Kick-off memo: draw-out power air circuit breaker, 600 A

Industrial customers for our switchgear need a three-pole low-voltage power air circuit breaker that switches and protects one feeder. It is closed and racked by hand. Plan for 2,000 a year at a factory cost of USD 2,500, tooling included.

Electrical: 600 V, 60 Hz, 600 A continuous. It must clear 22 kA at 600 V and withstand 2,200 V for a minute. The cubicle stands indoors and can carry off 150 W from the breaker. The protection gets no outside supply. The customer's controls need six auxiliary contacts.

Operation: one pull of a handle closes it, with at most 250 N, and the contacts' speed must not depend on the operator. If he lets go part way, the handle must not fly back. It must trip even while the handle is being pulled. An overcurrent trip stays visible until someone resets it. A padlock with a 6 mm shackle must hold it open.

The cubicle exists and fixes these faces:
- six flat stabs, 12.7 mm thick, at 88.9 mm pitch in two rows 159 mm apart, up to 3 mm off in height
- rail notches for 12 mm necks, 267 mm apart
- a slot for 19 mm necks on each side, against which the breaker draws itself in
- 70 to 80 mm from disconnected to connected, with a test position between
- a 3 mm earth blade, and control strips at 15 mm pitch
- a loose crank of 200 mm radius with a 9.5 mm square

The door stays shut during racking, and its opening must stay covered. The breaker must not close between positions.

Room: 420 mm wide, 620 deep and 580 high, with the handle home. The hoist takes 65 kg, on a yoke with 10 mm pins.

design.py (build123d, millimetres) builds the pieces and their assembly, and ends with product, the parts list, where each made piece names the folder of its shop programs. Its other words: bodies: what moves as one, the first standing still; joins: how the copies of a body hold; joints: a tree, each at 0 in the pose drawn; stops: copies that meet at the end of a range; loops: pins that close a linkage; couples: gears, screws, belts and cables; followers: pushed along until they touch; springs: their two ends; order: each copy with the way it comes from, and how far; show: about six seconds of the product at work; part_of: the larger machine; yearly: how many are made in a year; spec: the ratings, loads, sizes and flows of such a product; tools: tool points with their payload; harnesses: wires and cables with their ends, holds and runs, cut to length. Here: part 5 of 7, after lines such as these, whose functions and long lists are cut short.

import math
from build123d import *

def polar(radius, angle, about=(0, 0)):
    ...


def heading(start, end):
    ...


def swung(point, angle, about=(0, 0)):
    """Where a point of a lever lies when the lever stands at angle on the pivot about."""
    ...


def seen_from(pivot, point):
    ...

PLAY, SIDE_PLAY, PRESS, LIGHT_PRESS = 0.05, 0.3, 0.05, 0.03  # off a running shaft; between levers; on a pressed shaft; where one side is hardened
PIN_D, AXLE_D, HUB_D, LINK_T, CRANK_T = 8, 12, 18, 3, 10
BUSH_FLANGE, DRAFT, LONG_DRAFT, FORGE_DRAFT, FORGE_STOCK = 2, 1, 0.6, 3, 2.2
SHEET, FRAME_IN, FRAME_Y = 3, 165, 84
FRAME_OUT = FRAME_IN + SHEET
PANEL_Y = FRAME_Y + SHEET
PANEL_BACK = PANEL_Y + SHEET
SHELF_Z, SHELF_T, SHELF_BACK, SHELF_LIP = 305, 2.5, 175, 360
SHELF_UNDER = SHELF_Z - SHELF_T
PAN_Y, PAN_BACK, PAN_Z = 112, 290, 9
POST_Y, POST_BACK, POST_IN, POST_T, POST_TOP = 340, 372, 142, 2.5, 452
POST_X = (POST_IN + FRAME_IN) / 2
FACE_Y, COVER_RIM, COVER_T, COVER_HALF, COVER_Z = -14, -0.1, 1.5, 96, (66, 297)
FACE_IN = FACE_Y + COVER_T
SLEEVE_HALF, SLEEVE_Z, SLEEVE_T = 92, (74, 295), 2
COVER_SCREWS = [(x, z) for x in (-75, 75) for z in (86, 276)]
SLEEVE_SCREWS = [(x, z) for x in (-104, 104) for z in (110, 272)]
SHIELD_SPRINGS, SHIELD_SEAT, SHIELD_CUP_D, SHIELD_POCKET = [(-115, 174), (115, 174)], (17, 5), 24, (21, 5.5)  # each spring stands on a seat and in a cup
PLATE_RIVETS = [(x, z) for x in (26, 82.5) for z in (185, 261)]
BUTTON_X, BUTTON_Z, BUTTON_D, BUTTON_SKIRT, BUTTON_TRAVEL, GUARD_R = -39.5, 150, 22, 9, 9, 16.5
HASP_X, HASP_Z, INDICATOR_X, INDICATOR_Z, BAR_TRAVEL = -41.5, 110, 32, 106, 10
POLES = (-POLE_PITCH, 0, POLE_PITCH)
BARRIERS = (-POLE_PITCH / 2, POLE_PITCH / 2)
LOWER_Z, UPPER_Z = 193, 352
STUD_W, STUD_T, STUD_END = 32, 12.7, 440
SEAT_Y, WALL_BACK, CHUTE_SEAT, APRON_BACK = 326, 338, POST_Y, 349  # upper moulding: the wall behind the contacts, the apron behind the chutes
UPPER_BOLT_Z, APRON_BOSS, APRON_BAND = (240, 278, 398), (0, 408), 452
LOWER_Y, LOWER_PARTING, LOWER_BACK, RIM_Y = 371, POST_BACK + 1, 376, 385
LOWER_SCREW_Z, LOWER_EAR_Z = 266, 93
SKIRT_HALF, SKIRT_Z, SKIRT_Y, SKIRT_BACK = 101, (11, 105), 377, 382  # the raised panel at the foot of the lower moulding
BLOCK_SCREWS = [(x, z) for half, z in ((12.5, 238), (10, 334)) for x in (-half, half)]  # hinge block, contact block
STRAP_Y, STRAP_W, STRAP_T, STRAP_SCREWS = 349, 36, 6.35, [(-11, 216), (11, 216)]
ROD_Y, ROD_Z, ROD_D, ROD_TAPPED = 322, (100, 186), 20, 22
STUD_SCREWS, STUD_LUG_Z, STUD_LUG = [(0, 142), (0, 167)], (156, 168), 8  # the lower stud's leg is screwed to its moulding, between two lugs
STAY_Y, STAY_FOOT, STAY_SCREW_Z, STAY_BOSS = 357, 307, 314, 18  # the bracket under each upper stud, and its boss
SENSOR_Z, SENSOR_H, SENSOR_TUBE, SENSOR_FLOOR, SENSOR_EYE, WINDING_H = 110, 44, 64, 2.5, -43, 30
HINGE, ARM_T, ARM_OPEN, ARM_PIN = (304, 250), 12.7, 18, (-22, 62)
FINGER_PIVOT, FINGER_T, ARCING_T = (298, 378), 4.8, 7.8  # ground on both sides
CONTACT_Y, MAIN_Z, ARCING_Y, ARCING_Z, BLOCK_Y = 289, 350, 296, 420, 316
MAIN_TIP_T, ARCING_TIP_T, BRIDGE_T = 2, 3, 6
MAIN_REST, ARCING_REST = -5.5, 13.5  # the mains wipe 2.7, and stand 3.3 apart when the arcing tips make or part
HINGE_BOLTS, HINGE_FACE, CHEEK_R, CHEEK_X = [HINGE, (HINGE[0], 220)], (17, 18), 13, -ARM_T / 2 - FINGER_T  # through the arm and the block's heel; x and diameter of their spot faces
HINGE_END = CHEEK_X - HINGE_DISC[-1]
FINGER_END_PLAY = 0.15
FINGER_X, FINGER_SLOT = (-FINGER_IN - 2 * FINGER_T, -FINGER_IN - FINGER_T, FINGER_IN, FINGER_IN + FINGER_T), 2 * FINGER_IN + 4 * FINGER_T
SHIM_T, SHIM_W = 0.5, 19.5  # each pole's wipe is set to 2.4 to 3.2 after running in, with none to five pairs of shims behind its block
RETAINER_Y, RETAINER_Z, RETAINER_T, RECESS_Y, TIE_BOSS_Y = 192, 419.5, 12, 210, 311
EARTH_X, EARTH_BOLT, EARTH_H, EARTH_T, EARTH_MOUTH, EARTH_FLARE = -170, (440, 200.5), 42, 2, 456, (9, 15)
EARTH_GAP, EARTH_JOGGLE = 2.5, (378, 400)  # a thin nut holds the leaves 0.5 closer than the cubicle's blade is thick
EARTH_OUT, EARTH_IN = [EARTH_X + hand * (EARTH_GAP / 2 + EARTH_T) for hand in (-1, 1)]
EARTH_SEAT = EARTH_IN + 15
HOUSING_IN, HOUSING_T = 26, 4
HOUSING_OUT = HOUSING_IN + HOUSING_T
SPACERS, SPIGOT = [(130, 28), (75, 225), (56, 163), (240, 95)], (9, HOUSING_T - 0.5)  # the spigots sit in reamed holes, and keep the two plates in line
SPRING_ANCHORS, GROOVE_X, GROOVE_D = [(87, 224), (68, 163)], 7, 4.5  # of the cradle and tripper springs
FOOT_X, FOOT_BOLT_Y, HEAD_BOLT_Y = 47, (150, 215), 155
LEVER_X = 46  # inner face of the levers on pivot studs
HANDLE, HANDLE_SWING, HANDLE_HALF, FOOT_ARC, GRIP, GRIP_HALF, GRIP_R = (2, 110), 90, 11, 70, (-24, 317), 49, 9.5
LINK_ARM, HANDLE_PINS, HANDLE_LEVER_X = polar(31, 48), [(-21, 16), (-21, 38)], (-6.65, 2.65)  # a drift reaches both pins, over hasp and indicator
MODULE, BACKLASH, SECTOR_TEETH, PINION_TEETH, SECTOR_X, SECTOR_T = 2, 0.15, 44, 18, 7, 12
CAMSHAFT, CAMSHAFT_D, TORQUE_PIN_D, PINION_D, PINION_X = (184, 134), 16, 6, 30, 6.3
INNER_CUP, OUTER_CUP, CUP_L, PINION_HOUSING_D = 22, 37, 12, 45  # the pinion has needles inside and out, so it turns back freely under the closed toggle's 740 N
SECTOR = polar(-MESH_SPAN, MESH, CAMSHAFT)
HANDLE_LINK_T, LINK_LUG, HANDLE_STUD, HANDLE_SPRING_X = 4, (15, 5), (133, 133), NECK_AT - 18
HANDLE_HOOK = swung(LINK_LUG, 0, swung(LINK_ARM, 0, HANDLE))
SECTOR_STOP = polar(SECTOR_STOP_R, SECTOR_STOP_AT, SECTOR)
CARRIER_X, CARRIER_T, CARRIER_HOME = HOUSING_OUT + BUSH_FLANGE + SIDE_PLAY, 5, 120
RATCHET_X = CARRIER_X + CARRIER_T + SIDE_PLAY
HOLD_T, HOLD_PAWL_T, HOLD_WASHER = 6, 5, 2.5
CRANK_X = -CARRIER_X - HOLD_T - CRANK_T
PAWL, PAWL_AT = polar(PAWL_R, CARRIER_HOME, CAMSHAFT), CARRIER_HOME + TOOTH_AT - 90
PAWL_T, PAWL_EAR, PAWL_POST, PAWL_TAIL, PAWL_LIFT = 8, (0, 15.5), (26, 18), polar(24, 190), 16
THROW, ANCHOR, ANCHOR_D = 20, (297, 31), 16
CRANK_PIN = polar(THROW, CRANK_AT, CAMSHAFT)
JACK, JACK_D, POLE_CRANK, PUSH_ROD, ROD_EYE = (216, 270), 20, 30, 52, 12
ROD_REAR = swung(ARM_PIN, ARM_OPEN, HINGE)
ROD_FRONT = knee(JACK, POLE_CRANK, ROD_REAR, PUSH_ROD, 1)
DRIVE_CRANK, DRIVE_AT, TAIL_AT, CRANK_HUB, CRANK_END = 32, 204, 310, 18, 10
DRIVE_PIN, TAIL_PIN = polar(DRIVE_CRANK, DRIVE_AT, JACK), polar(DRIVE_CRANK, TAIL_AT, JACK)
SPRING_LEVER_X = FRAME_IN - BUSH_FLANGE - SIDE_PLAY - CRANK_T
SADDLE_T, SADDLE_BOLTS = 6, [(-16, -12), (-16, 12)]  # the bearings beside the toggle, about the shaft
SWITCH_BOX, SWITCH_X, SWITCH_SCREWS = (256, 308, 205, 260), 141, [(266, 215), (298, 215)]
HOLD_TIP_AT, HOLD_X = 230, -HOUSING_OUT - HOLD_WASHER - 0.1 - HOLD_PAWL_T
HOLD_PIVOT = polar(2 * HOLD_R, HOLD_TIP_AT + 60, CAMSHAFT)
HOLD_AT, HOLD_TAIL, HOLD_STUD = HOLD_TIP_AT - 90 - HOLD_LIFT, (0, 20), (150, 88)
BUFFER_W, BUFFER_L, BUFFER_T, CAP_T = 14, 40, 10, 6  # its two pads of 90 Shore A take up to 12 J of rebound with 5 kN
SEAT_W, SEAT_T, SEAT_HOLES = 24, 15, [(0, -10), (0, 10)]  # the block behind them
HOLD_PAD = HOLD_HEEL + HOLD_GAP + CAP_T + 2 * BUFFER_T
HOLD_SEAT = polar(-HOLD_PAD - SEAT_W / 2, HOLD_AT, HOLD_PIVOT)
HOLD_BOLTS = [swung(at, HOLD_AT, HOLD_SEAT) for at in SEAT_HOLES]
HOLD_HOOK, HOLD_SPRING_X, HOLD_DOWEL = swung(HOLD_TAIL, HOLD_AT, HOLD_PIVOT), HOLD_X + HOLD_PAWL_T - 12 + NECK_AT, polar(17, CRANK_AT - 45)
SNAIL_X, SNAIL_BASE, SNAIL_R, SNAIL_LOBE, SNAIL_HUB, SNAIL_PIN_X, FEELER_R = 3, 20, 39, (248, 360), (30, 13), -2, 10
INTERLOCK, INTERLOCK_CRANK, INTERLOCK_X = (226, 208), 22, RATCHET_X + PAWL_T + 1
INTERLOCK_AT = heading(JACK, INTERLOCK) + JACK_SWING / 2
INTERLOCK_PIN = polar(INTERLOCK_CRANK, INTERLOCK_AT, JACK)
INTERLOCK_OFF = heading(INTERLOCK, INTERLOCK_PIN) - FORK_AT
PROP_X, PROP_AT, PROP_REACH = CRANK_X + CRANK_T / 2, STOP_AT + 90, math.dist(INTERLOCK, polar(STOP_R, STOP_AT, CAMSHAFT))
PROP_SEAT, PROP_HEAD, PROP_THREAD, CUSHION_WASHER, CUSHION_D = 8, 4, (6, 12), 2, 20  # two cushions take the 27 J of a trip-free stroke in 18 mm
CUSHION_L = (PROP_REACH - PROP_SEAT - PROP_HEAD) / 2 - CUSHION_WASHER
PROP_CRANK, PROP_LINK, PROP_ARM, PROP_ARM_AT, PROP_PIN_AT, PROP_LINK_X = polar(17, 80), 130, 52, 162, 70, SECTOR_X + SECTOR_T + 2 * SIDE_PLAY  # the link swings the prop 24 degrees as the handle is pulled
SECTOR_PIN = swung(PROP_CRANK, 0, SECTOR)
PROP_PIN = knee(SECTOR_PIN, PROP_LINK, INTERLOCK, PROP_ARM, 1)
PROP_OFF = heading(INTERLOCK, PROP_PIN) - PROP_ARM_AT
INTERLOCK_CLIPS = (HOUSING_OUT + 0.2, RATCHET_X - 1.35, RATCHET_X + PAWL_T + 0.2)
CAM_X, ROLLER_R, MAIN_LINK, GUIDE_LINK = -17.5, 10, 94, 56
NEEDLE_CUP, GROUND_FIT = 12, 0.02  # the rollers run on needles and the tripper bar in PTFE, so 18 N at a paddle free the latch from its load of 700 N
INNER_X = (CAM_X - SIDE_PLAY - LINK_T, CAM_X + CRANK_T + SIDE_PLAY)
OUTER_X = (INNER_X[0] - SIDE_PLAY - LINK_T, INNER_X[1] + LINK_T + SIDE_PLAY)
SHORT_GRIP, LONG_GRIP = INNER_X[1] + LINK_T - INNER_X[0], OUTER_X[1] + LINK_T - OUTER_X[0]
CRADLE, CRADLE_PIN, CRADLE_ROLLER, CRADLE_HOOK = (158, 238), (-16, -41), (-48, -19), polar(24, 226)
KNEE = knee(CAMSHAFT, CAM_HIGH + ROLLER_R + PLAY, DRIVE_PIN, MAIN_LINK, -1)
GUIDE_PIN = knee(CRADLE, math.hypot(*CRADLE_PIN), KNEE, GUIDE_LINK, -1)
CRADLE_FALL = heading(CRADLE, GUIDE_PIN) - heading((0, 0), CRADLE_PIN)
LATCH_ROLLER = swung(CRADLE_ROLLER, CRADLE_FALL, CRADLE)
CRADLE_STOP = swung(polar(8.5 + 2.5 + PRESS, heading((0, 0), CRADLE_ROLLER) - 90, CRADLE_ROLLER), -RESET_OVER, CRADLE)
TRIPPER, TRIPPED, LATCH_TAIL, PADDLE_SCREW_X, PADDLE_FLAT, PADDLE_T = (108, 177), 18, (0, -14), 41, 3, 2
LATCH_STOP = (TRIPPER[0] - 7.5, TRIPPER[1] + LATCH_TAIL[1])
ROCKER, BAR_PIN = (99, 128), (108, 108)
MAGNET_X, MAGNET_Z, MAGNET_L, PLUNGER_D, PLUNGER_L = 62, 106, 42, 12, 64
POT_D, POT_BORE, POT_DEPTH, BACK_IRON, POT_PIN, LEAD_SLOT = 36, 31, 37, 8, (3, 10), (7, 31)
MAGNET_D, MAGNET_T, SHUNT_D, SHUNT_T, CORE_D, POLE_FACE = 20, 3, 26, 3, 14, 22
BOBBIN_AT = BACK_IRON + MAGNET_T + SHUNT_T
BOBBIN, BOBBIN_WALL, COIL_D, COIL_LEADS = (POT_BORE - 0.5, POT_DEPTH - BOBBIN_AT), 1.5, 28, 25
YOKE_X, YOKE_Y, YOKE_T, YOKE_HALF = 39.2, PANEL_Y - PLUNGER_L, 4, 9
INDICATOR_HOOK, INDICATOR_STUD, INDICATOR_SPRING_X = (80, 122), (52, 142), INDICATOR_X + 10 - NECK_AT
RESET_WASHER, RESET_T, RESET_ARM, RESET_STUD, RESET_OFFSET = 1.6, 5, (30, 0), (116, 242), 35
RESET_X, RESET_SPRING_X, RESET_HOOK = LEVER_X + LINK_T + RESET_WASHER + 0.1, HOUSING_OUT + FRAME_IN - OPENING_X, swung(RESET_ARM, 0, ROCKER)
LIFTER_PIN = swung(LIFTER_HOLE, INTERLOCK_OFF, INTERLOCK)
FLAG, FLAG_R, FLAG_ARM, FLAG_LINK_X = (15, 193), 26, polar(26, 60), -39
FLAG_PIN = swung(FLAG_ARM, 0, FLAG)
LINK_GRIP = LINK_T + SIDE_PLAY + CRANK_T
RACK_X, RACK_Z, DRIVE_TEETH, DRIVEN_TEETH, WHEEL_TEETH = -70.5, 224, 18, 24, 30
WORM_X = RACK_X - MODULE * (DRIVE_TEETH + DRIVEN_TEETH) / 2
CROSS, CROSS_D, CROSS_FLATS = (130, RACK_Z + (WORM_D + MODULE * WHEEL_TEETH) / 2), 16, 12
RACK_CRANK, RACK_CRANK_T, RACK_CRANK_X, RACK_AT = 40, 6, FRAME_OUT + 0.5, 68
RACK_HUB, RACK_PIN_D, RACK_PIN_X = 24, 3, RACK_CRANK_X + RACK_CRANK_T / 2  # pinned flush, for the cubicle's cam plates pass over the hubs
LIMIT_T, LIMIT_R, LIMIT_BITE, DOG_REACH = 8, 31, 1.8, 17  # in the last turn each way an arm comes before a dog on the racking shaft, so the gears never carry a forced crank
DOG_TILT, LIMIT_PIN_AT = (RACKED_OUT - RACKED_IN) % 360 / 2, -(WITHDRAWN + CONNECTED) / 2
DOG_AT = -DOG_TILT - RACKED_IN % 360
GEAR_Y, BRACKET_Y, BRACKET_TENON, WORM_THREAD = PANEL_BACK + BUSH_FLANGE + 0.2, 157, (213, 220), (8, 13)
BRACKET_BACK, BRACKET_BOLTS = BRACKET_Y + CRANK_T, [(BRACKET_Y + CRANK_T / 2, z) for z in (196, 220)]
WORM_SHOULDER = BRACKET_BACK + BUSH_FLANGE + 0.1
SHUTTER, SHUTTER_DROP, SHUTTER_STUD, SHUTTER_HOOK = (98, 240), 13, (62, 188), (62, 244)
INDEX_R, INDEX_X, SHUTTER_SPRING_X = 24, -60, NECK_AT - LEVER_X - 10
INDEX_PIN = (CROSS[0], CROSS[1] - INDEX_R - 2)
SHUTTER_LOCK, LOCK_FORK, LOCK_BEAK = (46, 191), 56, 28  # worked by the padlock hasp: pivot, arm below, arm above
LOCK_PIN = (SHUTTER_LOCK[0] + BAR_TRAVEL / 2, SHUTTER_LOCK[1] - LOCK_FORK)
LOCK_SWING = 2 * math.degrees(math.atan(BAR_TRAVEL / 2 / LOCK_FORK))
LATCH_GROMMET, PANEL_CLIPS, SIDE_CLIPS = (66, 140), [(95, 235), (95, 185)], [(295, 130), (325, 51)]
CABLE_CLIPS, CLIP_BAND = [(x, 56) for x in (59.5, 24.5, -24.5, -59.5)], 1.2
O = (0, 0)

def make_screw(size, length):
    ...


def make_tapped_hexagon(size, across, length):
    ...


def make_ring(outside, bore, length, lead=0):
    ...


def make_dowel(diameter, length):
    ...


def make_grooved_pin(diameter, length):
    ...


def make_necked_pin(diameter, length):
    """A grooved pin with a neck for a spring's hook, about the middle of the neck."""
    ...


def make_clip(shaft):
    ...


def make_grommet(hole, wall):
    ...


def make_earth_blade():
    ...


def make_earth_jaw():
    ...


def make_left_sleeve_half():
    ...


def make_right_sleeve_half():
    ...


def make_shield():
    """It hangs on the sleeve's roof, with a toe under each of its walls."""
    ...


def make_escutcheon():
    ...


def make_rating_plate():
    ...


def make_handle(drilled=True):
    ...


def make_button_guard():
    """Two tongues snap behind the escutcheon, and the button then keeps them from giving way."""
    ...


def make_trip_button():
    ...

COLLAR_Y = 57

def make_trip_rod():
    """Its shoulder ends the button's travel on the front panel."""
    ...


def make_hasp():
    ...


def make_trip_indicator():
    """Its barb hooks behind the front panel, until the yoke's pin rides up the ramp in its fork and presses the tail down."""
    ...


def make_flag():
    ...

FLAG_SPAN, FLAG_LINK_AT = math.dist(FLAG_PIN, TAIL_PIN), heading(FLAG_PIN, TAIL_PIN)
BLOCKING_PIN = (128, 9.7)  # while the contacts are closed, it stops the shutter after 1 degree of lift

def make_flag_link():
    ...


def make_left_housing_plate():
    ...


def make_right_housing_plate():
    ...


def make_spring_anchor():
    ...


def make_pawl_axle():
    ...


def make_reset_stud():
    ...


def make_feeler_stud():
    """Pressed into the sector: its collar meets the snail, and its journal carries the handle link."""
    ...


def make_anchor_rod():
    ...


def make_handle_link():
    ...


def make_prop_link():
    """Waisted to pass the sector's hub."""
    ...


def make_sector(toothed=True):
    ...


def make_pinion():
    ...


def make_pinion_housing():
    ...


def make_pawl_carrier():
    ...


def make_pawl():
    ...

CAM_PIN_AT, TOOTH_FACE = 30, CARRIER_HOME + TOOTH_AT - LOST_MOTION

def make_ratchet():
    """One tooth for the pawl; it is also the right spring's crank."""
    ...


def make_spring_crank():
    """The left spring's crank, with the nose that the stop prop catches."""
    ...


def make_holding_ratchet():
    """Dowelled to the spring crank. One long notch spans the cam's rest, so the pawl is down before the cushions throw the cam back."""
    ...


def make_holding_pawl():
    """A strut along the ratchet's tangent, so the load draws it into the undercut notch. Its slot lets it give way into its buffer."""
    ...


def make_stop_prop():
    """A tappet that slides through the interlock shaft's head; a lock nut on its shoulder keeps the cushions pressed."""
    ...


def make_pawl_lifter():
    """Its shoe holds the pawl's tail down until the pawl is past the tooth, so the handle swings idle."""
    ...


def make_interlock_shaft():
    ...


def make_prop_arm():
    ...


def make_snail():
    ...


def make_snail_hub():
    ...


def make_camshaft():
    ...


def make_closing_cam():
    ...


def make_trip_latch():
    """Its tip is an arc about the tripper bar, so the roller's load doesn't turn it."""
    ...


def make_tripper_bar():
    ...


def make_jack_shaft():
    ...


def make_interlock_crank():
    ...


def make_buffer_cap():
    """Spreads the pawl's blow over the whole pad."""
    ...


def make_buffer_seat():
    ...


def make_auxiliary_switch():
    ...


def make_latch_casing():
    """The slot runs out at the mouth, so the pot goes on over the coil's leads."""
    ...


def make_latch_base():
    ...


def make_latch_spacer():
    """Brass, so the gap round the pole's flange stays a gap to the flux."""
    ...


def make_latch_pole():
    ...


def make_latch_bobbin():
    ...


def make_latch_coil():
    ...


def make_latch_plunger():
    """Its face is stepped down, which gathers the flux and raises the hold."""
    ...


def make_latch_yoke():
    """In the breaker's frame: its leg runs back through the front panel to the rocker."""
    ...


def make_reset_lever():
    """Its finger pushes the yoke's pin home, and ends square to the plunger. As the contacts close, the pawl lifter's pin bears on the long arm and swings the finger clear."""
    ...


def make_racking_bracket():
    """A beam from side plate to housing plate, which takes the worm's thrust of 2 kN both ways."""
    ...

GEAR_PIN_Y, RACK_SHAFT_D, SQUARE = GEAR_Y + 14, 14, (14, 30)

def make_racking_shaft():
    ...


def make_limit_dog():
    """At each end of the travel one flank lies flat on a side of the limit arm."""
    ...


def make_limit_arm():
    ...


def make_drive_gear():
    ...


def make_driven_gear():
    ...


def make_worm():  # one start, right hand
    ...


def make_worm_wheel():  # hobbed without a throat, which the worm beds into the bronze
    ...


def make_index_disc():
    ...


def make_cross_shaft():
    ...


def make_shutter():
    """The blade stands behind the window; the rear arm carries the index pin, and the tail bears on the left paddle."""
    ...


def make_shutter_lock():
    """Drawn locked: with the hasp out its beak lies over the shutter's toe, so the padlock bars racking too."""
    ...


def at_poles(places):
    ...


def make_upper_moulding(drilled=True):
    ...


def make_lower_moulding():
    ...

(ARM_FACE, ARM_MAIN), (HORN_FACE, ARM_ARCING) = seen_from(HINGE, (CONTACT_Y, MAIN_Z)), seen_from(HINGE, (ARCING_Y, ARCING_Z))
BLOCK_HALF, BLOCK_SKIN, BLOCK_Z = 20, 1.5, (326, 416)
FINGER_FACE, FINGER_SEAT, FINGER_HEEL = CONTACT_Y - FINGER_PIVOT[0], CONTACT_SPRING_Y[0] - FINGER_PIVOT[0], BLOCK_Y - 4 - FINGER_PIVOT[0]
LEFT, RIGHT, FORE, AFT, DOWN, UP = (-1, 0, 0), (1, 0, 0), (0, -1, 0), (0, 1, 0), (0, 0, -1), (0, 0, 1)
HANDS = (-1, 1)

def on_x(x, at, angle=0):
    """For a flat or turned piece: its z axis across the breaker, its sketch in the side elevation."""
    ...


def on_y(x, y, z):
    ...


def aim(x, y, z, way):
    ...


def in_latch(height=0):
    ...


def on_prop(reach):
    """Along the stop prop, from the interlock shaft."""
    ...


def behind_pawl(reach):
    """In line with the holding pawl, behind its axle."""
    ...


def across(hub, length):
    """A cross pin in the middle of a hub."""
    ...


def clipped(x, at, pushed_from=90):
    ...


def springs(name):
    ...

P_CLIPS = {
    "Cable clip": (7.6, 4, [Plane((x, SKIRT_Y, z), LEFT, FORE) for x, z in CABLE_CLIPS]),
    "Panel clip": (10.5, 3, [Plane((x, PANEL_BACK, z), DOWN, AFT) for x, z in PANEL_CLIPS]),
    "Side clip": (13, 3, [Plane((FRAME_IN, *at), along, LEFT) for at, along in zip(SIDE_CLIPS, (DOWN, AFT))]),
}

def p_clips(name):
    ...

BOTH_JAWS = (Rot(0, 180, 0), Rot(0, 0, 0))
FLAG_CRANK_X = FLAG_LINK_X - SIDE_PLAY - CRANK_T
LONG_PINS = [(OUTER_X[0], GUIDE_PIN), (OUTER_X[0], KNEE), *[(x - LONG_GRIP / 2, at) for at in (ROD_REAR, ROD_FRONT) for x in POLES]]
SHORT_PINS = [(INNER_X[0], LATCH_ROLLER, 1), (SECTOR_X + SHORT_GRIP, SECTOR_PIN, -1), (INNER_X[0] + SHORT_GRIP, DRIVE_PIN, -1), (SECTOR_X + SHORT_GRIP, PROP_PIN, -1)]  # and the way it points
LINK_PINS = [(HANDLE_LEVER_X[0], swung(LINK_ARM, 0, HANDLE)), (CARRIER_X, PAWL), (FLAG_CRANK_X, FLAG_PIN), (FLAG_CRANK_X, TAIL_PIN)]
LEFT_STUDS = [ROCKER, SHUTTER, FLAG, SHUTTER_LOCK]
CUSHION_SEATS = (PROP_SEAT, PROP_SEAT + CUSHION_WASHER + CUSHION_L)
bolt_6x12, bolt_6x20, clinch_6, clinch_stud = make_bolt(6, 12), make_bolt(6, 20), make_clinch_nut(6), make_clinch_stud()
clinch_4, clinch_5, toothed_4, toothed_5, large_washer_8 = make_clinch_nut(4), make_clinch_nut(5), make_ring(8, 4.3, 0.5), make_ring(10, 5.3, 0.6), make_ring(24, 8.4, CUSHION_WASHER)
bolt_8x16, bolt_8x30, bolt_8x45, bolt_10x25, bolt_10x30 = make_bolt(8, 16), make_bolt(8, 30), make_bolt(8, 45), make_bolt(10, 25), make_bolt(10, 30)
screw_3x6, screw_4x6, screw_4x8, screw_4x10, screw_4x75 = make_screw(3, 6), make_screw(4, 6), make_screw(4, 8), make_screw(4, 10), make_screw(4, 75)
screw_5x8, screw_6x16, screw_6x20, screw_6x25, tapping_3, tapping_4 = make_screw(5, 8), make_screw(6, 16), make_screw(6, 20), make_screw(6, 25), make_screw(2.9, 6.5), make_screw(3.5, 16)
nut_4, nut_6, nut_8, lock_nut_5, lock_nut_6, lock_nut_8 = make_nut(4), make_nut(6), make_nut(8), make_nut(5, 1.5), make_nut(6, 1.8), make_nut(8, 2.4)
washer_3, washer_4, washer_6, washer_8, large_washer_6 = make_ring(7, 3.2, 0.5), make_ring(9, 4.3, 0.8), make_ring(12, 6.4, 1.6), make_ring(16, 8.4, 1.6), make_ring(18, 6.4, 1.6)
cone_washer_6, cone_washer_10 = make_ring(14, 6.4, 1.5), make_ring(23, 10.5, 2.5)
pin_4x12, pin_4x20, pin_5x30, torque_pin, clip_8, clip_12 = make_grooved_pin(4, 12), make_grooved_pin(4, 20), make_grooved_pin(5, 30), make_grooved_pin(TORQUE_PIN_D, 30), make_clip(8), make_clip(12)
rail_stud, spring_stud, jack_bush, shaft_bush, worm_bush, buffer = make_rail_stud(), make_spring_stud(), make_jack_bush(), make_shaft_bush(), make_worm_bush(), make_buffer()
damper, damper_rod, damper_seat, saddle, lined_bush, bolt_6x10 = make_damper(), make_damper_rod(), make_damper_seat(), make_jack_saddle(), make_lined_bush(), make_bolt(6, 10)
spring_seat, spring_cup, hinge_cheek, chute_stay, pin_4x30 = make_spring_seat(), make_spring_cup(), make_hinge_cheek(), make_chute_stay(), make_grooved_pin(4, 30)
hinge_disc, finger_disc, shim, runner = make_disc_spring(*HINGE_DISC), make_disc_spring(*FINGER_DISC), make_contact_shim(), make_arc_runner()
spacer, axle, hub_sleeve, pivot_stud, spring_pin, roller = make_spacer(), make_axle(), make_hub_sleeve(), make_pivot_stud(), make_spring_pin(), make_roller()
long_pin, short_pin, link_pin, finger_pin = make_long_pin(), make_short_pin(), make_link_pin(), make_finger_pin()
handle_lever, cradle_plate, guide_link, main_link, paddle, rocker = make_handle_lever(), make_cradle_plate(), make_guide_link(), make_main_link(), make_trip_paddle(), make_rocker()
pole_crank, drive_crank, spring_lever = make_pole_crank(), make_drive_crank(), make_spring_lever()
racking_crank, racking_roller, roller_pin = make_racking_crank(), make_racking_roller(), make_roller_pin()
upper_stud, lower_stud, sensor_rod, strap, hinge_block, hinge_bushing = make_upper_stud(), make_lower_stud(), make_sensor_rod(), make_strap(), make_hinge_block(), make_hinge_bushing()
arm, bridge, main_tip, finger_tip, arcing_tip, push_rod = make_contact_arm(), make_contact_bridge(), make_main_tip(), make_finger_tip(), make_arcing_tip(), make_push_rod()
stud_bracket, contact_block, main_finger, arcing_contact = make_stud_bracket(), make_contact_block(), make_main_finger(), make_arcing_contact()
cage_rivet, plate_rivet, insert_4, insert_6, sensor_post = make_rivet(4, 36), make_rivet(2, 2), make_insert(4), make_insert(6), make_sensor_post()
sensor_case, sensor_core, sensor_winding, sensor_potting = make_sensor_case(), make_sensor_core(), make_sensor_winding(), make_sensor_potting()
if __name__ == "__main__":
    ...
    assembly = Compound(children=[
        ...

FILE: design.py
        *[aim(hand * FRAME_IN, *CROSS, (hand, 0, 0)) * shaft_bush for hand in HANDS],  # Shaft bush
        make_earth_blade(),  # Earth blade-1
        make_earth_jaw(),  # Earth jaw-1
        aim(EARTH_OUT, *EARTH_BOLT, LEFT) * make_screw(5, 30),  # Earth bolt-1
        aim(EARTH_OUT + EARTH_T, *EARTH_BOLT, RIGHT) * make_tapped_hexagon(5, 8, EARTH_GAP),  # Earth gap nut-1
        *springs("Earth spring"),  # Earth spring
        aim(EARTH_SEAT, *EARTH_BOLT, RIGHT) * make_ring(10, 5.3, 1),  # Earth washer-1
        aim(EARTH_SEAT + 1, *EARTH_BOLT, RIGHT) * lock_nut_5,  # Earth nut-1

        make_left_sleeve_half(),  # Left sleeve half-1
        make_right_sleeve_half(),  # Right sleeve half-1
        make_shield(),  # Shield-1
        make_escutcheon(),  # Escutcheon-1
        Pos(0, FACE_Y, 0) * make_rating_plate(),  # Rating plate-1
        *[aim(x, FACE_Y - 0.5, z, FORE) * plate_rivet for x, z in PLATE_RIVETS],  # Plate rivet
        *[aim(x, PANEL_BACK, z, AFT) * clinch_5 for x, z in SLEEVE_SCREWS],  # Sleeve nut
        *[aim(x, PANEL_Y - SLEEVE_T, z, FORE) * toothed_5 for x, z in SLEEVE_SCREWS],  # Sleeve washer
        *[aim(x, PANEL_Y - SLEEVE_T - 0.6, z, FORE) * screw_5x8 for x, z in SLEEVE_SCREWS],  # Sleeve screw
        *[on_y(x, COVER_T, z) * spring_seat for x, z in SHIELD_SPRINGS],  # Spring seat
        *[aim(x, PANEL_Y, z, AFT) * spring_cup for x, z in SHIELD_SPRINGS],  # Spring cup
        *springs("Shield spring"),  # Shield spring
        *[aim(x, FACE_IN + SLEEVE_T, z, AFT) * clinch_4 for x, z in COVER_SCREWS],  # Escutcheon nut
        *[aim(x, FACE_Y, z, FORE) * toothed_4 for x, z in COVER_SCREWS],  # Escutcheon washer
        *[aim(x, FACE_Y - 0.5, z, FORE) * screw_4x6 for x, z in COVER_SCREWS],  # Escutcheon screw
        Pos(0, *HANDLE) * make_handle(),  # Handle-1
        *[on_x(-9, swung(at, 0, HANDLE)) * make_grooved_pin(4, 18) for at in HANDLE_PINS],  # Handle pin
        aim(BUTTON_X, FACE_Y, BUTTON_Z, FORE) * make_button_guard(),  # Button guard-1
        aim(BUTTON_X, FACE_Y, BUTTON_Z, FORE) * make_trip_button(),  # Trip button-1
        on_y(BUTTON_X, 0, BUTTON_Z) * make_trip_rod(),  # Trip rod-1
        *[aim(BUTTON_X, y, BUTTON_Z, way) * clip_8 for y, way in ((PANEL_BACK + 0.02, AFT), (COLLAR_Y - 0.02, FORE))],  # Rod clip
        *springs("Button spring"),  # Button spring
        on_x(HASP_X, (0, HASP_Z)) * make_hasp(),  # Padlock hasp-1
        *[on_x(HASP_X + LINK_T - 12, at) * pin_4x12 for at in (BAR_PIN, LOCK_PIN)],  # Hasp pin
        on_x(INDICATOR_X, (0, INDICATOR_Z)) * make_trip_indicator(),  # Trip indicator-1
        on_x(INDICATOR_SPRING_X, INDICATOR_HOOK) * make_necked_pin(4, 10),  # Indicator pin-1
        on_x(INDICATOR_SPRING_X, INDICATOR_STUD) * make_necked_pin(4, 16),  # Indicator spring pin-1
        *springs("Indicator spring"),  # Indicator spring
        on_x(-LEVER_X - LINK_T, FLAG) * make_flag(),  # Flag-1
        on_x(FLAG_LINK_X, FLAG_PIN, FLAG_LINK_AT) * make_flag_link(),  # Flag link-1
        on_x(FLAG_LINK_X + LINK_T - 12, swung(BLOCKING_PIN, FLAG_LINK_AT, FLAG_PIN)) * pin_4x12,  # Blocking pin-1

        make_left_housing_plate(),  # Left housing plate-1
        make_right_housing_plate(),  # Right housing plate-1
        *[on_x(0, at) * spacer for at in SPACERS],  # Spacer
        *[aim(hand * HOUSING_OUT, *at, (hand, 0, 0)) * screw_6x16 for hand in HANDS for at in SPACERS],  # Spacer bolt
        *[on_x(x, JACK) * saddle for x in (-HOUSING_OUT - SADDLE_T, HOUSING_OUT)],  # Jack saddle
        *[aim(hand * HOUSING_IN, *swung(at, 0, JACK), (-hand, 0, 0)) * bolt_6x10 for hand in HANDS for at in SADDLE_BOLTS],  # Saddle bolt
        *[aim(hand * HOUSING_IN, *TRIPPER, (hand, 0, 0)) * lined_bush for hand in HANDS],  # Tripper bush
        *[on_x(0, at) * make_spring_anchor() for at in SPRING_ANCHORS],  # Spring anchor
        *[aim(hand * FOOT_X, y, PAN_Z + HOUSING_T, UP) * bolt_6x12 for hand in HANDS for y in FOOT_BOLT_Y],  # Housing bolt
        *[aim(hand * FOOT_X, HEAD_BOLT_Y, SHELF_Z, UP) * bolt_6x12 for hand in HANDS],  # Housing bolt
        *[aim(hand * FOOT_X, HEAD_BOLT_Y, SHELF_UNDER - HOUSING_T, DOWN) * clinch_6 for hand in HANDS],  # Housing nut
        *[aim(HOUSING_OUT, *at, LEFT) * axle for at in (HANDLE, SECTOR, CRADLE, SECTOR_STOP)],  # Axle
        *[clipped(-HOUSING_OUT - 1.35, at) * clip_12 for at in (HANDLE, SECTOR, CRADLE)],  # Axle clip
        *[clipped(x, INTERLOCK) * clip_12 for x in INTERLOCK_CLIPS],  # Axle clip
        clipped(-HOUSING_OUT - 1.35, SECTOR_STOP, -90) * clip_12,  # Axle clip-7
        *[on_x(SIDE_PLAY - HOUSING_IN, at) * hub_sleeve for at in (HANDLE, SECTOR, CRADLE)],  # Hub sleeve
        *[on_x(x, HANDLE) * handle_lever for x in HANDLE_LEVER_X],  # Handle lever
        on_x(-HANDLE_LINK_T / 2, swung(LINK_ARM, 0, HANDLE)) * make_handle_link(),  # Handle link-1
        on_x(SECTOR_X, SECTOR) * make_sector(),  # Sector-1
        aim(SECTOR_X, *swung(LINK_ARM, 0, SECTOR), LEFT) * make_feeler_stud(),  # Feeler stud-1
        clipped(-HANDLE_LINK_T / 2 - 0.95, swung(LINK_ARM, 0, SECTOR)) * clip_8,  # Feeler clip-1
        aim(HANDLE_SPRING_X, *HANDLE_HOOK, LEFT) * make_necked_pin(5, 20),  # Handle link pin-1
        on_x(HANDLE_SPRING_X, HANDLE_STUD) * make_necked_pin(5, 16),  # Handle spring pin-1
        *springs("Handle spring"),  # Handle spring
        aim(-HOUSING_OUT, *CAMSHAFT, RIGHT) * shaft_bush,  # Shaft bush-3
        aim(HOUSING_OUT, *CAMSHAFT, LEFT) * make_pinion_housing(),  # Pinion housing-1
        on_x(HOUSING_OUT + BUSH_FLANGE - CUP_L, CAMSHAFT) * make_ring(OUTER_CUP + GROUND_FIT, PINION_D, CUP_L, lead=0.4),  # Pinion bearing-1
        *[on_x(PINION_X + x, CAMSHAFT) * make_ring(INNER_CUP + GROUND_FIT, CAMSHAFT_D, CUP_L, lead=0.4) for x in (0, CUP_L + 2)],  # Camshaft bearing
        on_x(PINION_X, CAMSHAFT, CARRIER_HOME) * make_pinion(),  # Pinion-1
        on_x(CARRIER_X, CAMSHAFT, CARRIER_HOME) * make_pawl_carrier(),  # Pawl carrier-1
        on_x(RATCHET_X + PAWL_T / 2, swung(PAWL_POST, PAWL_AT, PAWL)) * make_necked_pin(4, 12),  # Carrier pin-1
        on_x(RATCHET_X, PAWL, PAWL_AT) * make_pawl(),  # Pawl-1
        *springs("Pawl spring"),  # Pawl spring
        on_x(0, CAMSHAFT, CAM_PIN_AT) * make_camshaft(),  # Camshaft-1
        on_x(CAM_X, CAMSHAFT) * make_closing_cam(),  # Closing cam-1
        on_x(0, CAMSHAFT, CAM_PIN_AT) * make_snail_hub(),  # Snail hub-1
        on_x(SNAIL_X, CAMSHAFT) * make_snail(),  # Snail-1
        across(on_x(SNAIL_PIN_X, CAMSHAFT, CAM_PIN_AT), 30) * pin_4x30,  # Snail pin-1
        on_x(RATCHET_X, CAMSHAFT) * make_ratchet(),  # Ratchet-1
        on_x(CRANK_X, CAMSHAFT) * make_spring_crank(),  # Spring crank-1
        on_x(CRANK_X + CRANK_T, CAMSHAFT) * make_holding_ratchet(),  # Holding ratchet-1
        on_x(CRANK_X, swung(HOLD_DOWEL, 0, CAMSHAFT)) * make_grooved_pin(PIN_D, CRANK_T + HOLD_T),  # Ratchet pin-1
        aim(HOUSING_OUT, *HOLD_PIVOT, LEFT) * make_pawl_axle(),  # Pawl axle-1
        aim(-HOUSING_OUT, *HOLD_PIVOT, LEFT) * make_ring(24, 13, HOLD_WASHER),  # Pawl washer-1
        on_x(HOLD_X, HOLD_PIVOT, HOLD_AT) * make_holding_pawl(),  # Holding pawl-1
        clipped(HOLD_X - 1.35, HOLD_PIVOT, 180) * clip_12,  # Axle clip-8
        aim(HOLD_SPRING_X, *HOLD_HOOK, LEFT) * make_necked_pin(4, 12),  # Holding pawl pin-1
        aim(HOLD_SPRING_X, *HOLD_STUD, LEFT) * make_necked_pin(5, 20),  # Holding spring pin-1
        *springs("Holding spring"),  # Holding spring
        on_x(-HOUSING_OUT - SEAT_T, HOLD_SEAT, HOLD_AT) * make_buffer_seat(),  # Buffer seat-1
        *[behind_pawl(HOLD_PAD - k * BUFFER_T) * buffer for k in (0, 1)],  # Buffer
        behind_pawl(HOLD_PAD - 2 * BUFFER_T) * make_buffer_cap(),  # Buffer cap-1
        *[aim(-HOUSING_IN, *at, RIGHT) * bolt_8x16 for at in HOLD_BOLTS],  # Buffer bolt
        *[across(on_x(x + CRANK_T / 2, CAMSHAFT, angle), 30) * torque_pin for x, angle in ((CAM_X, CAM_PIN_AT - 90), (CRANK_X, CAM_PIN_AT), (RATCHET_X, CAM_PIN_AT))],  # Camshaft pin
        *[aim(x, *CRANK_PIN, way) * spring_pin for x, way in ((CRANK_X, LEFT), (RATCHET_X + CRANK_T, RIGHT))],  # Spring pin
        on_x(0, ANCHOR) * make_anchor_rod(),  # Anchor rod-1
        *[clipped(x, ANCHOR) * make_clip(ANCHOR_D) for x in (-HOUSING_OUT - 1.55, HOUSING_OUT + 0.2)],  # Anchor clip
        *springs("Closing spring"),  # Closing spring
        *[on_x(x, CRADLE, CRADLE_FALL) * cradle_plate for x in INNER_X],  # Cradle plate
        on_x(GROOVE_X, swung(CRADLE_HOOK, CRADLE_FALL, CRADLE)) * make_necked_pin(5, 30),  # Cradle pin-1
        *springs("Cradle spring"),  # Cradle spring
        on_x(-HOUSING_OUT, CRADLE_STOP) * make_grooved_pin(5, 12),  # Cradle stop-1
        *[on_x(x, GUIDE_PIN, heading(GUIDE_PIN, KNEE)) * guide_link for x in OUTER_X],  # Guide link
        *[on_x(x, KNEE, heading(KNEE, DRIVE_PIN)) * main_link for x in INNER_X],  # Main link
        *[on_x(CAM_X, at) * roller for at in (KNEE, LATCH_ROLLER)],  # Roller
        *[on_x(CAM_X, at) * make_ring(NEEDLE_CUP + GROUND_FIT, PIN_D, CRANK_T, lead=0.4) for at in (KNEE, LATCH_ROLLER)],  # Needle bearing
        *[on_x(x, at) * long_pin for x, at in LONG_PINS],  # Long pin
        *[clipped(x + LONG_GRIP + 0.2, at) * clip_8 for x, at in LONG_PINS],  # Long pin clip
        *[aim(x, *at, (hand, 0, 0)) * short_pin for x, at, hand in SHORT_PINS],  # Short pin
        *[clipped(x + SHORT_GRIP + 0.2 if hand > 0 else x - SHORT_GRIP - 0.95, at) * clip_8 for x, at, hand in SHORT_PINS],  # Short pin clip
        *[on_x(x, at) * link_pin for x, at in LINK_PINS],  # Link pin
        *[clipped(x + LINK_GRIP + 0.2, at) * clip_8 for x, at in LINK_PINS],  # Link pin clip
        on_x(0, TRIPPER, TRIPPED) * make_tripper_bar(),  # Tripper bar-1
        on_x(CAM_X + 0.5, TRIPPER, TRIPPED) * make_trip_latch(),  # Trip latch-1
        across(on_x(CAM_X + CRANK_T / 2, TRIPPER, TRIPPED), 20) * pin_4x20,  # Tripper pin-1
        on_x(GROOVE_X, swung(LATCH_TAIL, TRIPPED, TRIPPER)) * make_necked_pin(5, 25),  # Latch pin-1
        on_x(-HOUSING_OUT, LATCH_STOP) * pin_5x30,  # Latch stop-1
        *springs("Tripper spring"),  # Tripper spring
        *[on_x(hand * PADDLE_SCREW_X, TRIPPER, TRIPPED) * paddle for hand in HANDS],  # Trip paddle
        *[on_x(hand * PADDLE_SCREW_X, TRIPPER, TRIPPED) * aim(-PADDLE_FLAT - PADDLE_T, 0, 0, LEFT) * screw_4x10 for hand in HANDS],  # Paddle screw
        *[aim(-HOUSING_OUT, *at, LEFT) * pivot_stud for at in LEFT_STUDS],  # Pivot stud
        aim(HOUSING_OUT, *ROCKER, RIGHT) * make_reset_stud(),  # Reset stud-1
        aim(HOUSING_IN, *ROCKER, LEFT) * make_tapped_hexagon(8, 13, 4),  # Reset nut-1
        *[clipped(-LEVER_X - LINK_T - 0.95, at) * clip_8 for at in LEFT_STUDS],  # Stud clip
        clipped(RESET_X + RESET_T + 0.2, ROCKER) * clip_8,  # Stud clip-5
        *[on_x(x, ROCKER) * rocker for x in (-LEVER_X - LINK_T, LEVER_X)],  # Rocker
        on_x(RESET_X - RESET_WASHER - PLAY, ROCKER) * washer_8,  # Reset washer-1
        on_x(RESET_X, ROCKER) * make_reset_lever(),  # Reset lever-1
        on_x(RESET_SPRING_X, RESET_HOOK) * make_necked_pin(5, 16),  # Reset pin-1
        *springs("Reset spring"),  # Reset spring
        on_x(0, JACK) * make_jack_shaft(),  # Jack shaft-1
        *[on_x(x - CRANK_T / 2, JACK, heading(JACK, ROD_FRONT)) * pole_crank for x in POLES],  # Pole crank
        *[on_x(x, JACK, angle) * drive_crank for x, angle in ((CAM_X, DRIVE_AT), (FLAG_CRANK_X, TAIL_AT))],  # Drive crank

        *[on_x(x, JACK, DRIVE_AT) * spring_lever for x in (-SPRING_LEVER_X - CRANK_T, SPRING_LEVER_X)],  # Spring lever
        *[aim(hand * SPRING_LEVER_X, *DRIVE_PIN, (-hand, 0, 0)) * spring_pin for hand in HANDS],  # Spring pin
        *springs("Opening spring"),  # Opening spring
        on_x(INTERLOCK_X, JACK, INTERLOCK_AT) * make_interlock_crank(),  # Interlock crank-1
        on_x(INTERLOCK_X - CRANK_T, INTERLOCK_PIN) * make_grooved_pin(8, 20),  # Fork pin-1
        on_x(0, INTERLOCK, PROP_OFF + PROP_AT) * make_interlock_shaft(),  # Interlock shaft-1
        on_prop(0) * Rot(180, 0, 0) * make_stop_prop(),  # Stop prop-1
        *[on_prop(seat) * large_washer_8 for seat in CUSHION_SEATS],  # Cushion washer
        *[on_prop(seat + CUSHION_WASHER) * make_ring(CUSHION_D, 8.5, CUSHION_L) for seat in CUSHION_SEATS],  # Prop cushion
        on_prop(-PROP_SEAT - 1.6) * washer_6,  # Prop washer-1
        on_prop(-PROP_SEAT - 1.6) * Rot(180, 0, 0) * lock_nut_6,  # Prop nut-1
        on_x(RATCHET_X, INTERLOCK, INTERLOCK_OFF) * make_pawl_lifter(),  # Pawl lifter-1
        on_x(RATCHET_X, LIFTER_PIN) * make_grooved_pin(4, 18),  # Lifter pin-1
        on_x(PROP_LINK_X, SECTOR_PIN, heading(SECTOR_PIN, PROP_PIN)) * make_prop_link(),  # Prop link-1
        on_x(SECTOR_X, INTERLOCK, PROP_OFF) * make_prop_arm(),  # Prop arm-1
        across(on_x(SECTOR_X + SECTOR_T / 2, INTERLOCK, PROP_OFF + PROP_PIN_AT), 20) * pin_4x20,  # Interlock pin-1
        make_auxiliary_switch(),  # Auxiliary switch-1
        *[aim(FRAME_OUT, *at, RIGHT) * screw_4x10 for at in SWITCH_SCREWS],  # Switch screw
        on_y(SPRING_LEVER_X + CRANK_T / 2, TAIL_PIN[0] + CRANK_END, TAIL_PIN[1]) * make_dowel(8, 32),  # Switch plunger-1

        in_latch() * make_latch_casing(),  # Latch casing-1
        in_latch() * make_latch_base(),  # Latch base-1
        *[aim(MAGNET_X + hand * POT_D / 2, PANEL_Y - BACK_IRON / 2, MAGNET_Z, (-hand, 0, 0)) * make_grooved_pin(*POT_PIN) for hand in HANDS],  # Casing pin
        in_latch(BACK_IRON) * make_ring(MAGNET_D, 0, MAGNET_T),  # Latch magnet-1
        in_latch() * make_latch_spacer(),  # Latch spacer-1
        in_latch() * make_latch_pole(),  # Latch pole-1
        in_latch(BOBBIN_AT) * make_latch_bobbin(),  # Latch bobbin-1
        in_latch(BOBBIN_AT + BOBBIN_WALL) * make_latch_coil(),  # Latch coil-1
        in_latch() * make_latch_plunger(),  # Latch plunger-1
        make_latch_yoke(),  # Latch yoke-1
        on_x(RESET_X + RESET_T - 25, BAR_PIN) * make_grooved_pin(4, 25),  # Yoke pin-1
        in_latch(PLUNGER_L + YOKE_T) * screw_4x10,  # Yoke screw-1
        aim(MAGNET_X, PANEL_BACK, MAGNET_Z, AFT) * bolt_6x10,  # Latch bolt-1
        *springs("Latch spring"),  # Latch spring
        aim(LATCH_GROMMET[0], PANEL_Y, LATCH_GROMMET[1], AFT) * make_grommet(12, SHEET),  # Panel grommet-1

        make_racking_bracket(),  # Racking bracket-1
        *[aim(-FRAME_OUT, *at, LEFT) * bolt_6x12 for at in BRACKET_BOLTS],  # Bracket bolt
        *[aim(x, y, RACK_Z, way) * worm_bush for y, way in ((PANEL_BACK, FORE), (BRACKET_Y, AFT)) for x in (RACK_X, WORM_X)],  # Worm bush
        aim(WORM_X, BRACKET_BACK, RACK_Z, FORE) * worm_bush,  # Worm bush-5
        on_y(RACK_X, 0, RACK_Z) * make_racking_shaft(),  # Racking shaft-1
        on_y(RACK_X, GEAR_Y, RACK_Z) * make_drive_gear(),  # Drive gear-1
        on_y(WORM_X, GEAR_Y, RACK_Z) * make_driven_gear(),  # Driven gear-1
        *[across(on_y(x, GEAR_PIN_Y, RACK_Z), 20) * pin_4x20 for x in (RACK_X, WORM_X)],  # Gear pin
        on_y(RACK_X, CROSS[0] - LIMIT_T / 2, RACK_Z) * Rot(0, 0, DOG_AT) * make_limit_dog(),  # Limit dog-1
        across(on_y(RACK_X, CROSS[0], RACK_Z) * Rot(0, 0, DOG_AT + 90), 20) * pin_4x20,  # Dog pin-1
        on_y(WORM_X, CROSS[0], RACK_Z) * make_worm(),  # Worm-1
        on_y(WORM_X, WORM_SHOULDER, RACK_Z) * large_washer_8,  # Worm washer-1
        on_y(WORM_X, WORM_SHOULDER + CUSHION_WASHER, RACK_Z) * lock_nut_8,  # Worm nut-1
        on_x(WORM_X, CROSS) * make_worm_wheel(),  # Worm wheel-1
        on_x(INDEX_X, CROSS) * make_index_disc(),  # Index disc-1
        on_x(0, CROSS, RACK_AT) * make_cross_shaft(),  # Cross shaft-1
        on_x(RACK_X - LIMIT_T / 2, CROSS, RACK_AT) * make_limit_arm(),  # Limit arm-1
        across(on_x(WORM_X + 12, CROSS, RACK_AT), 30) * torque_pin,  # Wheel pin-1
        across(on_x(RACK_X, CROSS, RACK_AT + LIMIT_PIN_AT), 30) * pin_4x30,  # Limit pin-1
        across(on_x(INDEX_X + CRANK_T / 2, CROSS, RACK_AT - 45), 30) * pin_5x30,  # Cross shaft pin-1
        *[on_x(x, CROSS, RACK_AT) * racking_crank for x in (-RACK_CRANK_X - RACK_CRANK_T, RACK_CRANK_X)],  # Racking crank
        *[aim(hand * (RACK_CRANK_X + RACK_CRANK_T), *polar(RACK_CRANK, RACK_AT, CROSS), (hand, 0, 0)) * roller_pin for hand in HANDS],  # Roller pin
        *[aim(hand * (RACK_CRANK_X + RACK_CRANK_T + 0.2), *polar(RACK_CRANK, RACK_AT, CROSS), (hand, 0, 0)) * racking_roller for hand in HANDS],  # Racking roller
        *[across(on_x(hand * RACK_PIN_X, CROSS, RACK_AT + 90), RACK_HUB) * make_grooved_pin(RACK_PIN_D, RACK_HUB) for hand in HANDS],  # Crank pin
        Pos(-LEVER_X, *SHUTTER) * make_shutter(),  # Shutter-1
        on_x(-LEVER_X - 12, INDEX_PIN) * pin_4x12,  # Index pin-1
        aim(SHUTTER_SPRING_X, *SHUTTER_HOOK, LEFT) * make_necked_pin(4, 10),  # Shutter pin-1
        aim(SHUTTER_SPRING_X, *SHUTTER_STUD, LEFT) * make_necked_pin(5, 30),  # Shutter spring pin-1
        *springs("Shutter spring"),  # Shutter spring
        on_x(-LEVER_X - LINK_T, SHUTTER_LOCK, LOCK_SWING) * make_shutter_lock(),  # Shutter lock-1

        make_upper_moulding(),  # Upper moulding-1
        *[on_y(x, TIE_BOSS_Y, RETAINER_Z) * insert_6 for x in BARRIERS],  # Base insert
        *[aim(x, *at, FORE) * insert_6 for at in ((LOWER_Y, LOWER_SCREW_Z), (STAY_Y, STAY_SCREW_Z)) for x in POLES],  # Base insert
        *[aim(hand * POST_X, POST_Y - 12, z, FORE) * washer_6 for hand in HANDS for z in UPPER_BOLT_Z],  # Moulding washer
        *[aim(hand * POST_X, POST_Y - 13.6, z, FORE) * bolt_6x20 for hand in HANDS for z in UPPER_BOLT_Z],  # Moulding bolt
        make_lower_moulding(),  # Lower moulding-1
        *[aim(x, LOWER_BACK, LOWER_SCREW_Z, AFT) * cone_washer_6 for x in POLES],  # Base washer
        *[aim(x, LOWER_BACK + 1.5, LOWER_SCREW_Z, AFT) * screw_6x20 for x in POLES],  # Moulding screw
        *[aim(hand * POST_X, POST_Y + 16, LOWER_EAR_Z, AFT) * screw_6x20 for hand in HANDS],  # Moulding screw
        *p_clips("Panel clip"),  # Panel clip
        *p_clips("Side clip"),  # Side clip
        *[Location(seat.offset(2 * CLIP_BAND)) * screw_3x6 for name in ("Panel clip", "Side clip") for seat in P_CLIPS[name][2]],  # Harness screw
        *p_clips("Cable clip"),  # Cable clip
        *[aim(x, SKIRT_BACK, z, AFT) * make_screw(4, 12) for x, z in CABLE_CLIPS],  # Clip screw
        *[aim(x, SKIRT_Y - 2 * CLIP_BAND, z, FORE) * nut_4 for x, z in CABLE_CLIPS],  # Clip nut
        *[Pos(x, 0, UPPER_Z) * upper_stud for x in POLES],  # Upper stud
        *[Pos(x, 0, 0) * contact_block for x in POLES],  # Contact block
        *[aim(x, SEAT_Y - SHIM_T / 2, 0, FORE) * half * shim for x in POLES for half in BOTH_JAWS],  # Contact shim
        *[aim(x, WALL_BACK, z, AFT) * large_washer_6 for x, z in at_poles(BLOCK_SCREWS)],  # Block washer
        *[aim(x, WALL_BACK + 1.6, z, AFT) * cone_washer_6 for x, z in at_poles(BLOCK_SCREWS)],  # Block cone washer
        *[aim(x, WALL_BACK + 3.1, z, AFT) * screw_6x25 for x, z in at_poles(BLOCK_SCREWS)],  # Block screw
        *[Pos(x, 0, 0) * stud_bracket for x in POLES],  # Stud bracket
        *[aim(x, STAY_Y + SHEET, STAY_SCREW_Z, AFT) * cone_washer_6 for x in POLES],  # Stud bracket washer
        *[aim(x, STAY_Y + SHEET + 1.5, STAY_SCREW_Z, AFT) * screw_6x16 for x in POLES],  # Stud bracket screw
        *[on_x(pole + x, FINGER_PIVOT, MAIN_REST) * main_finger for pole in POLES for x in FINGER_X],  # Main finger
        *[on_x(pole + x + FINGER_T / 2, FINGER_PIVOT, MAIN_REST) * Pos(FINGER_FACE, MAIN_Z - FINGER_PIVOT[1]) * finger_tip for pole in POLES for x in FINGER_X],  # Finger tip
        *[on_x(x - ARCING_T / 2, FINGER_PIVOT, ARCING_REST) * arcing_contact for x in POLES],  # Arcing contact
        *[on_x(x, FINGER_PIVOT, ARCING_REST) * Pos(*seen_from(FINGER_PIVOT, (ARCING_Y, ARCING_Z))) * arcing_tip for x in POLES],  # Arcing tip
        *[aim(x + hand * ARCING_T / 2, *FINGER_PIVOT, (hand, 0, 0)) * finger_disc for x in POLES for hand in HANDS],  # Finger disc spring
        *[on_x(x - BLOCK_HALF, FINGER_PIVOT) * finger_pin for x in POLES],  # Finger pin
        *[clipped(x + BLOCK_HALF + FINGER_END_PLAY, FINGER_PIVOT) * clip_8 for x in POLES],  # Finger pin clip
        *springs("Contact spring"),  # Contact spring
        *springs("Arcing spring"),  # Arcing spring
        *[on_x(x - ARM_T / 2, HINGE, ARM_OPEN) * arm for x in POLES],  # Contact arm
        *[on_x(x, HINGE, ARM_OPEN) * Pos(ARM_FACE - MAIN_TIP_T - BRIDGE_T, ARM_MAIN) * bridge for x in POLES],  # Contact bridge
        *[on_x(x, HINGE, ARM_OPEN) * Pos(ARM_FACE - MAIN_TIP_T, ARM_MAIN) * main_tip for x in POLES],  # Main tip
        *[on_x(x, HINGE, ARM_OPEN) * Pos(HORN_FACE - ARCING_TIP_T, ARM_ARCING) * arcing_tip for x in POLES],  # Arcing tip
        *[on_x(x, ROD_FRONT, heading(ROD_FRONT, ROD_REAR)) * push_rod for x in POLES],  # Push rod
        *[Pos(x, 0, 0) * hinge_block for x in POLES],  # Hinge block
        *[on_x(x + CHEEK_X, O) * hinge_cheek for x in POLES],  # Hinge cheek
        *[on_x(x + HINGE_END, at) * hinge_bushing for x in POLES for at in HINGE_BOLTS],  # Hinge bushing
        *[aim(x + CHEEK_X, *at, LEFT) * hinge_disc for x in POLES for at in HINGE_BOLTS],  # Hinge disc spring
        *[aim(x + seat, *at, way) * washer_8 for seat, way in ((HINGE_FACE[0], RIGHT), (HINGE_END, LEFT)) for x in POLES for at in HINGE_BOLTS],  # Hinge washer
        *[aim(x + HINGE_FACE[0] + 1.6, *at, RIGHT) * bolt_8x45 for x in POLES for at in HINGE_BOLTS],  # Hinge bolt
        *[aim(x + HINGE_END - 1.6, *at, LEFT) * lock_nut_8 for x in POLES for at in HINGE_BOLTS],  # Hinge nut
        *[Pos(x, 0, 0) * strap for x in POLES],  # Strap
        *[aim(x, STRAP_Y + STRAP_T, z, AFT) * cone_washer_6 for x, z in at_poles(STRAP_SCREWS)],  # Strap washer
        *[aim(x, STRAP_Y + STRAP_T + 1.5, z, AFT) * screw_6x20 for x, z in at_poles(STRAP_SCREWS)],  # Strap screw
        *[Pos(x, ROD_Y, ROD_Z[0]) * sensor_rod for x in POLES],  # Sensor rod
        *[aim(x, ROD_Y, z, way) * cone_washer_10 for z, way in ((ROD_Z[0] - STUD_T, DOWN), (ROD_Z[1] + STRAP_T, UP)) for x in POLES],  # Rod washer
        *[aim(x, ROD_Y, ROD_Z[0] - STUD_T - 2.5, DOWN) * bolt_10x30 for x in POLES],  # Lower rod bolt
        *[aim(x, ROD_Y, ROD_Z[1] + STRAP_T + 2.5, UP) * bolt_10x25 for x in POLES],  # Upper rod bolt
        *[Pos(x, 0, 0) * lower_stud for x in POLES],  # Lower stud
        *[aim(x, LOWER_BACK, z, AFT) * cone_washer_6 for x, z in at_poles(STUD_SCREWS)],  # Lower stud washer
        *[aim(x, LOWER_BACK + 1.5, z, AFT) * screw_6x20 for x, z in at_poles(STUD_SCREWS)],  # Lower stud screw
        *[Pos(x, ROD_Y, SENSOR_Z) * sensor_case for x in POLES],  # Sensor case
        *[Pos(x, ROD_Y, SENSOR_Z + SENSOR_FLOOR + 3) * sensor_core for x in POLES],  # Sensor core
        *[Pos(x, ROD_Y, SENSOR_Z + SENSOR_FLOOR) * sensor_winding for x in POLES],  # Sensor winding
        *[Pos(x, ROD_Y, SENSOR_Z) * sensor_potting for x in POLES],  # Sensor potting
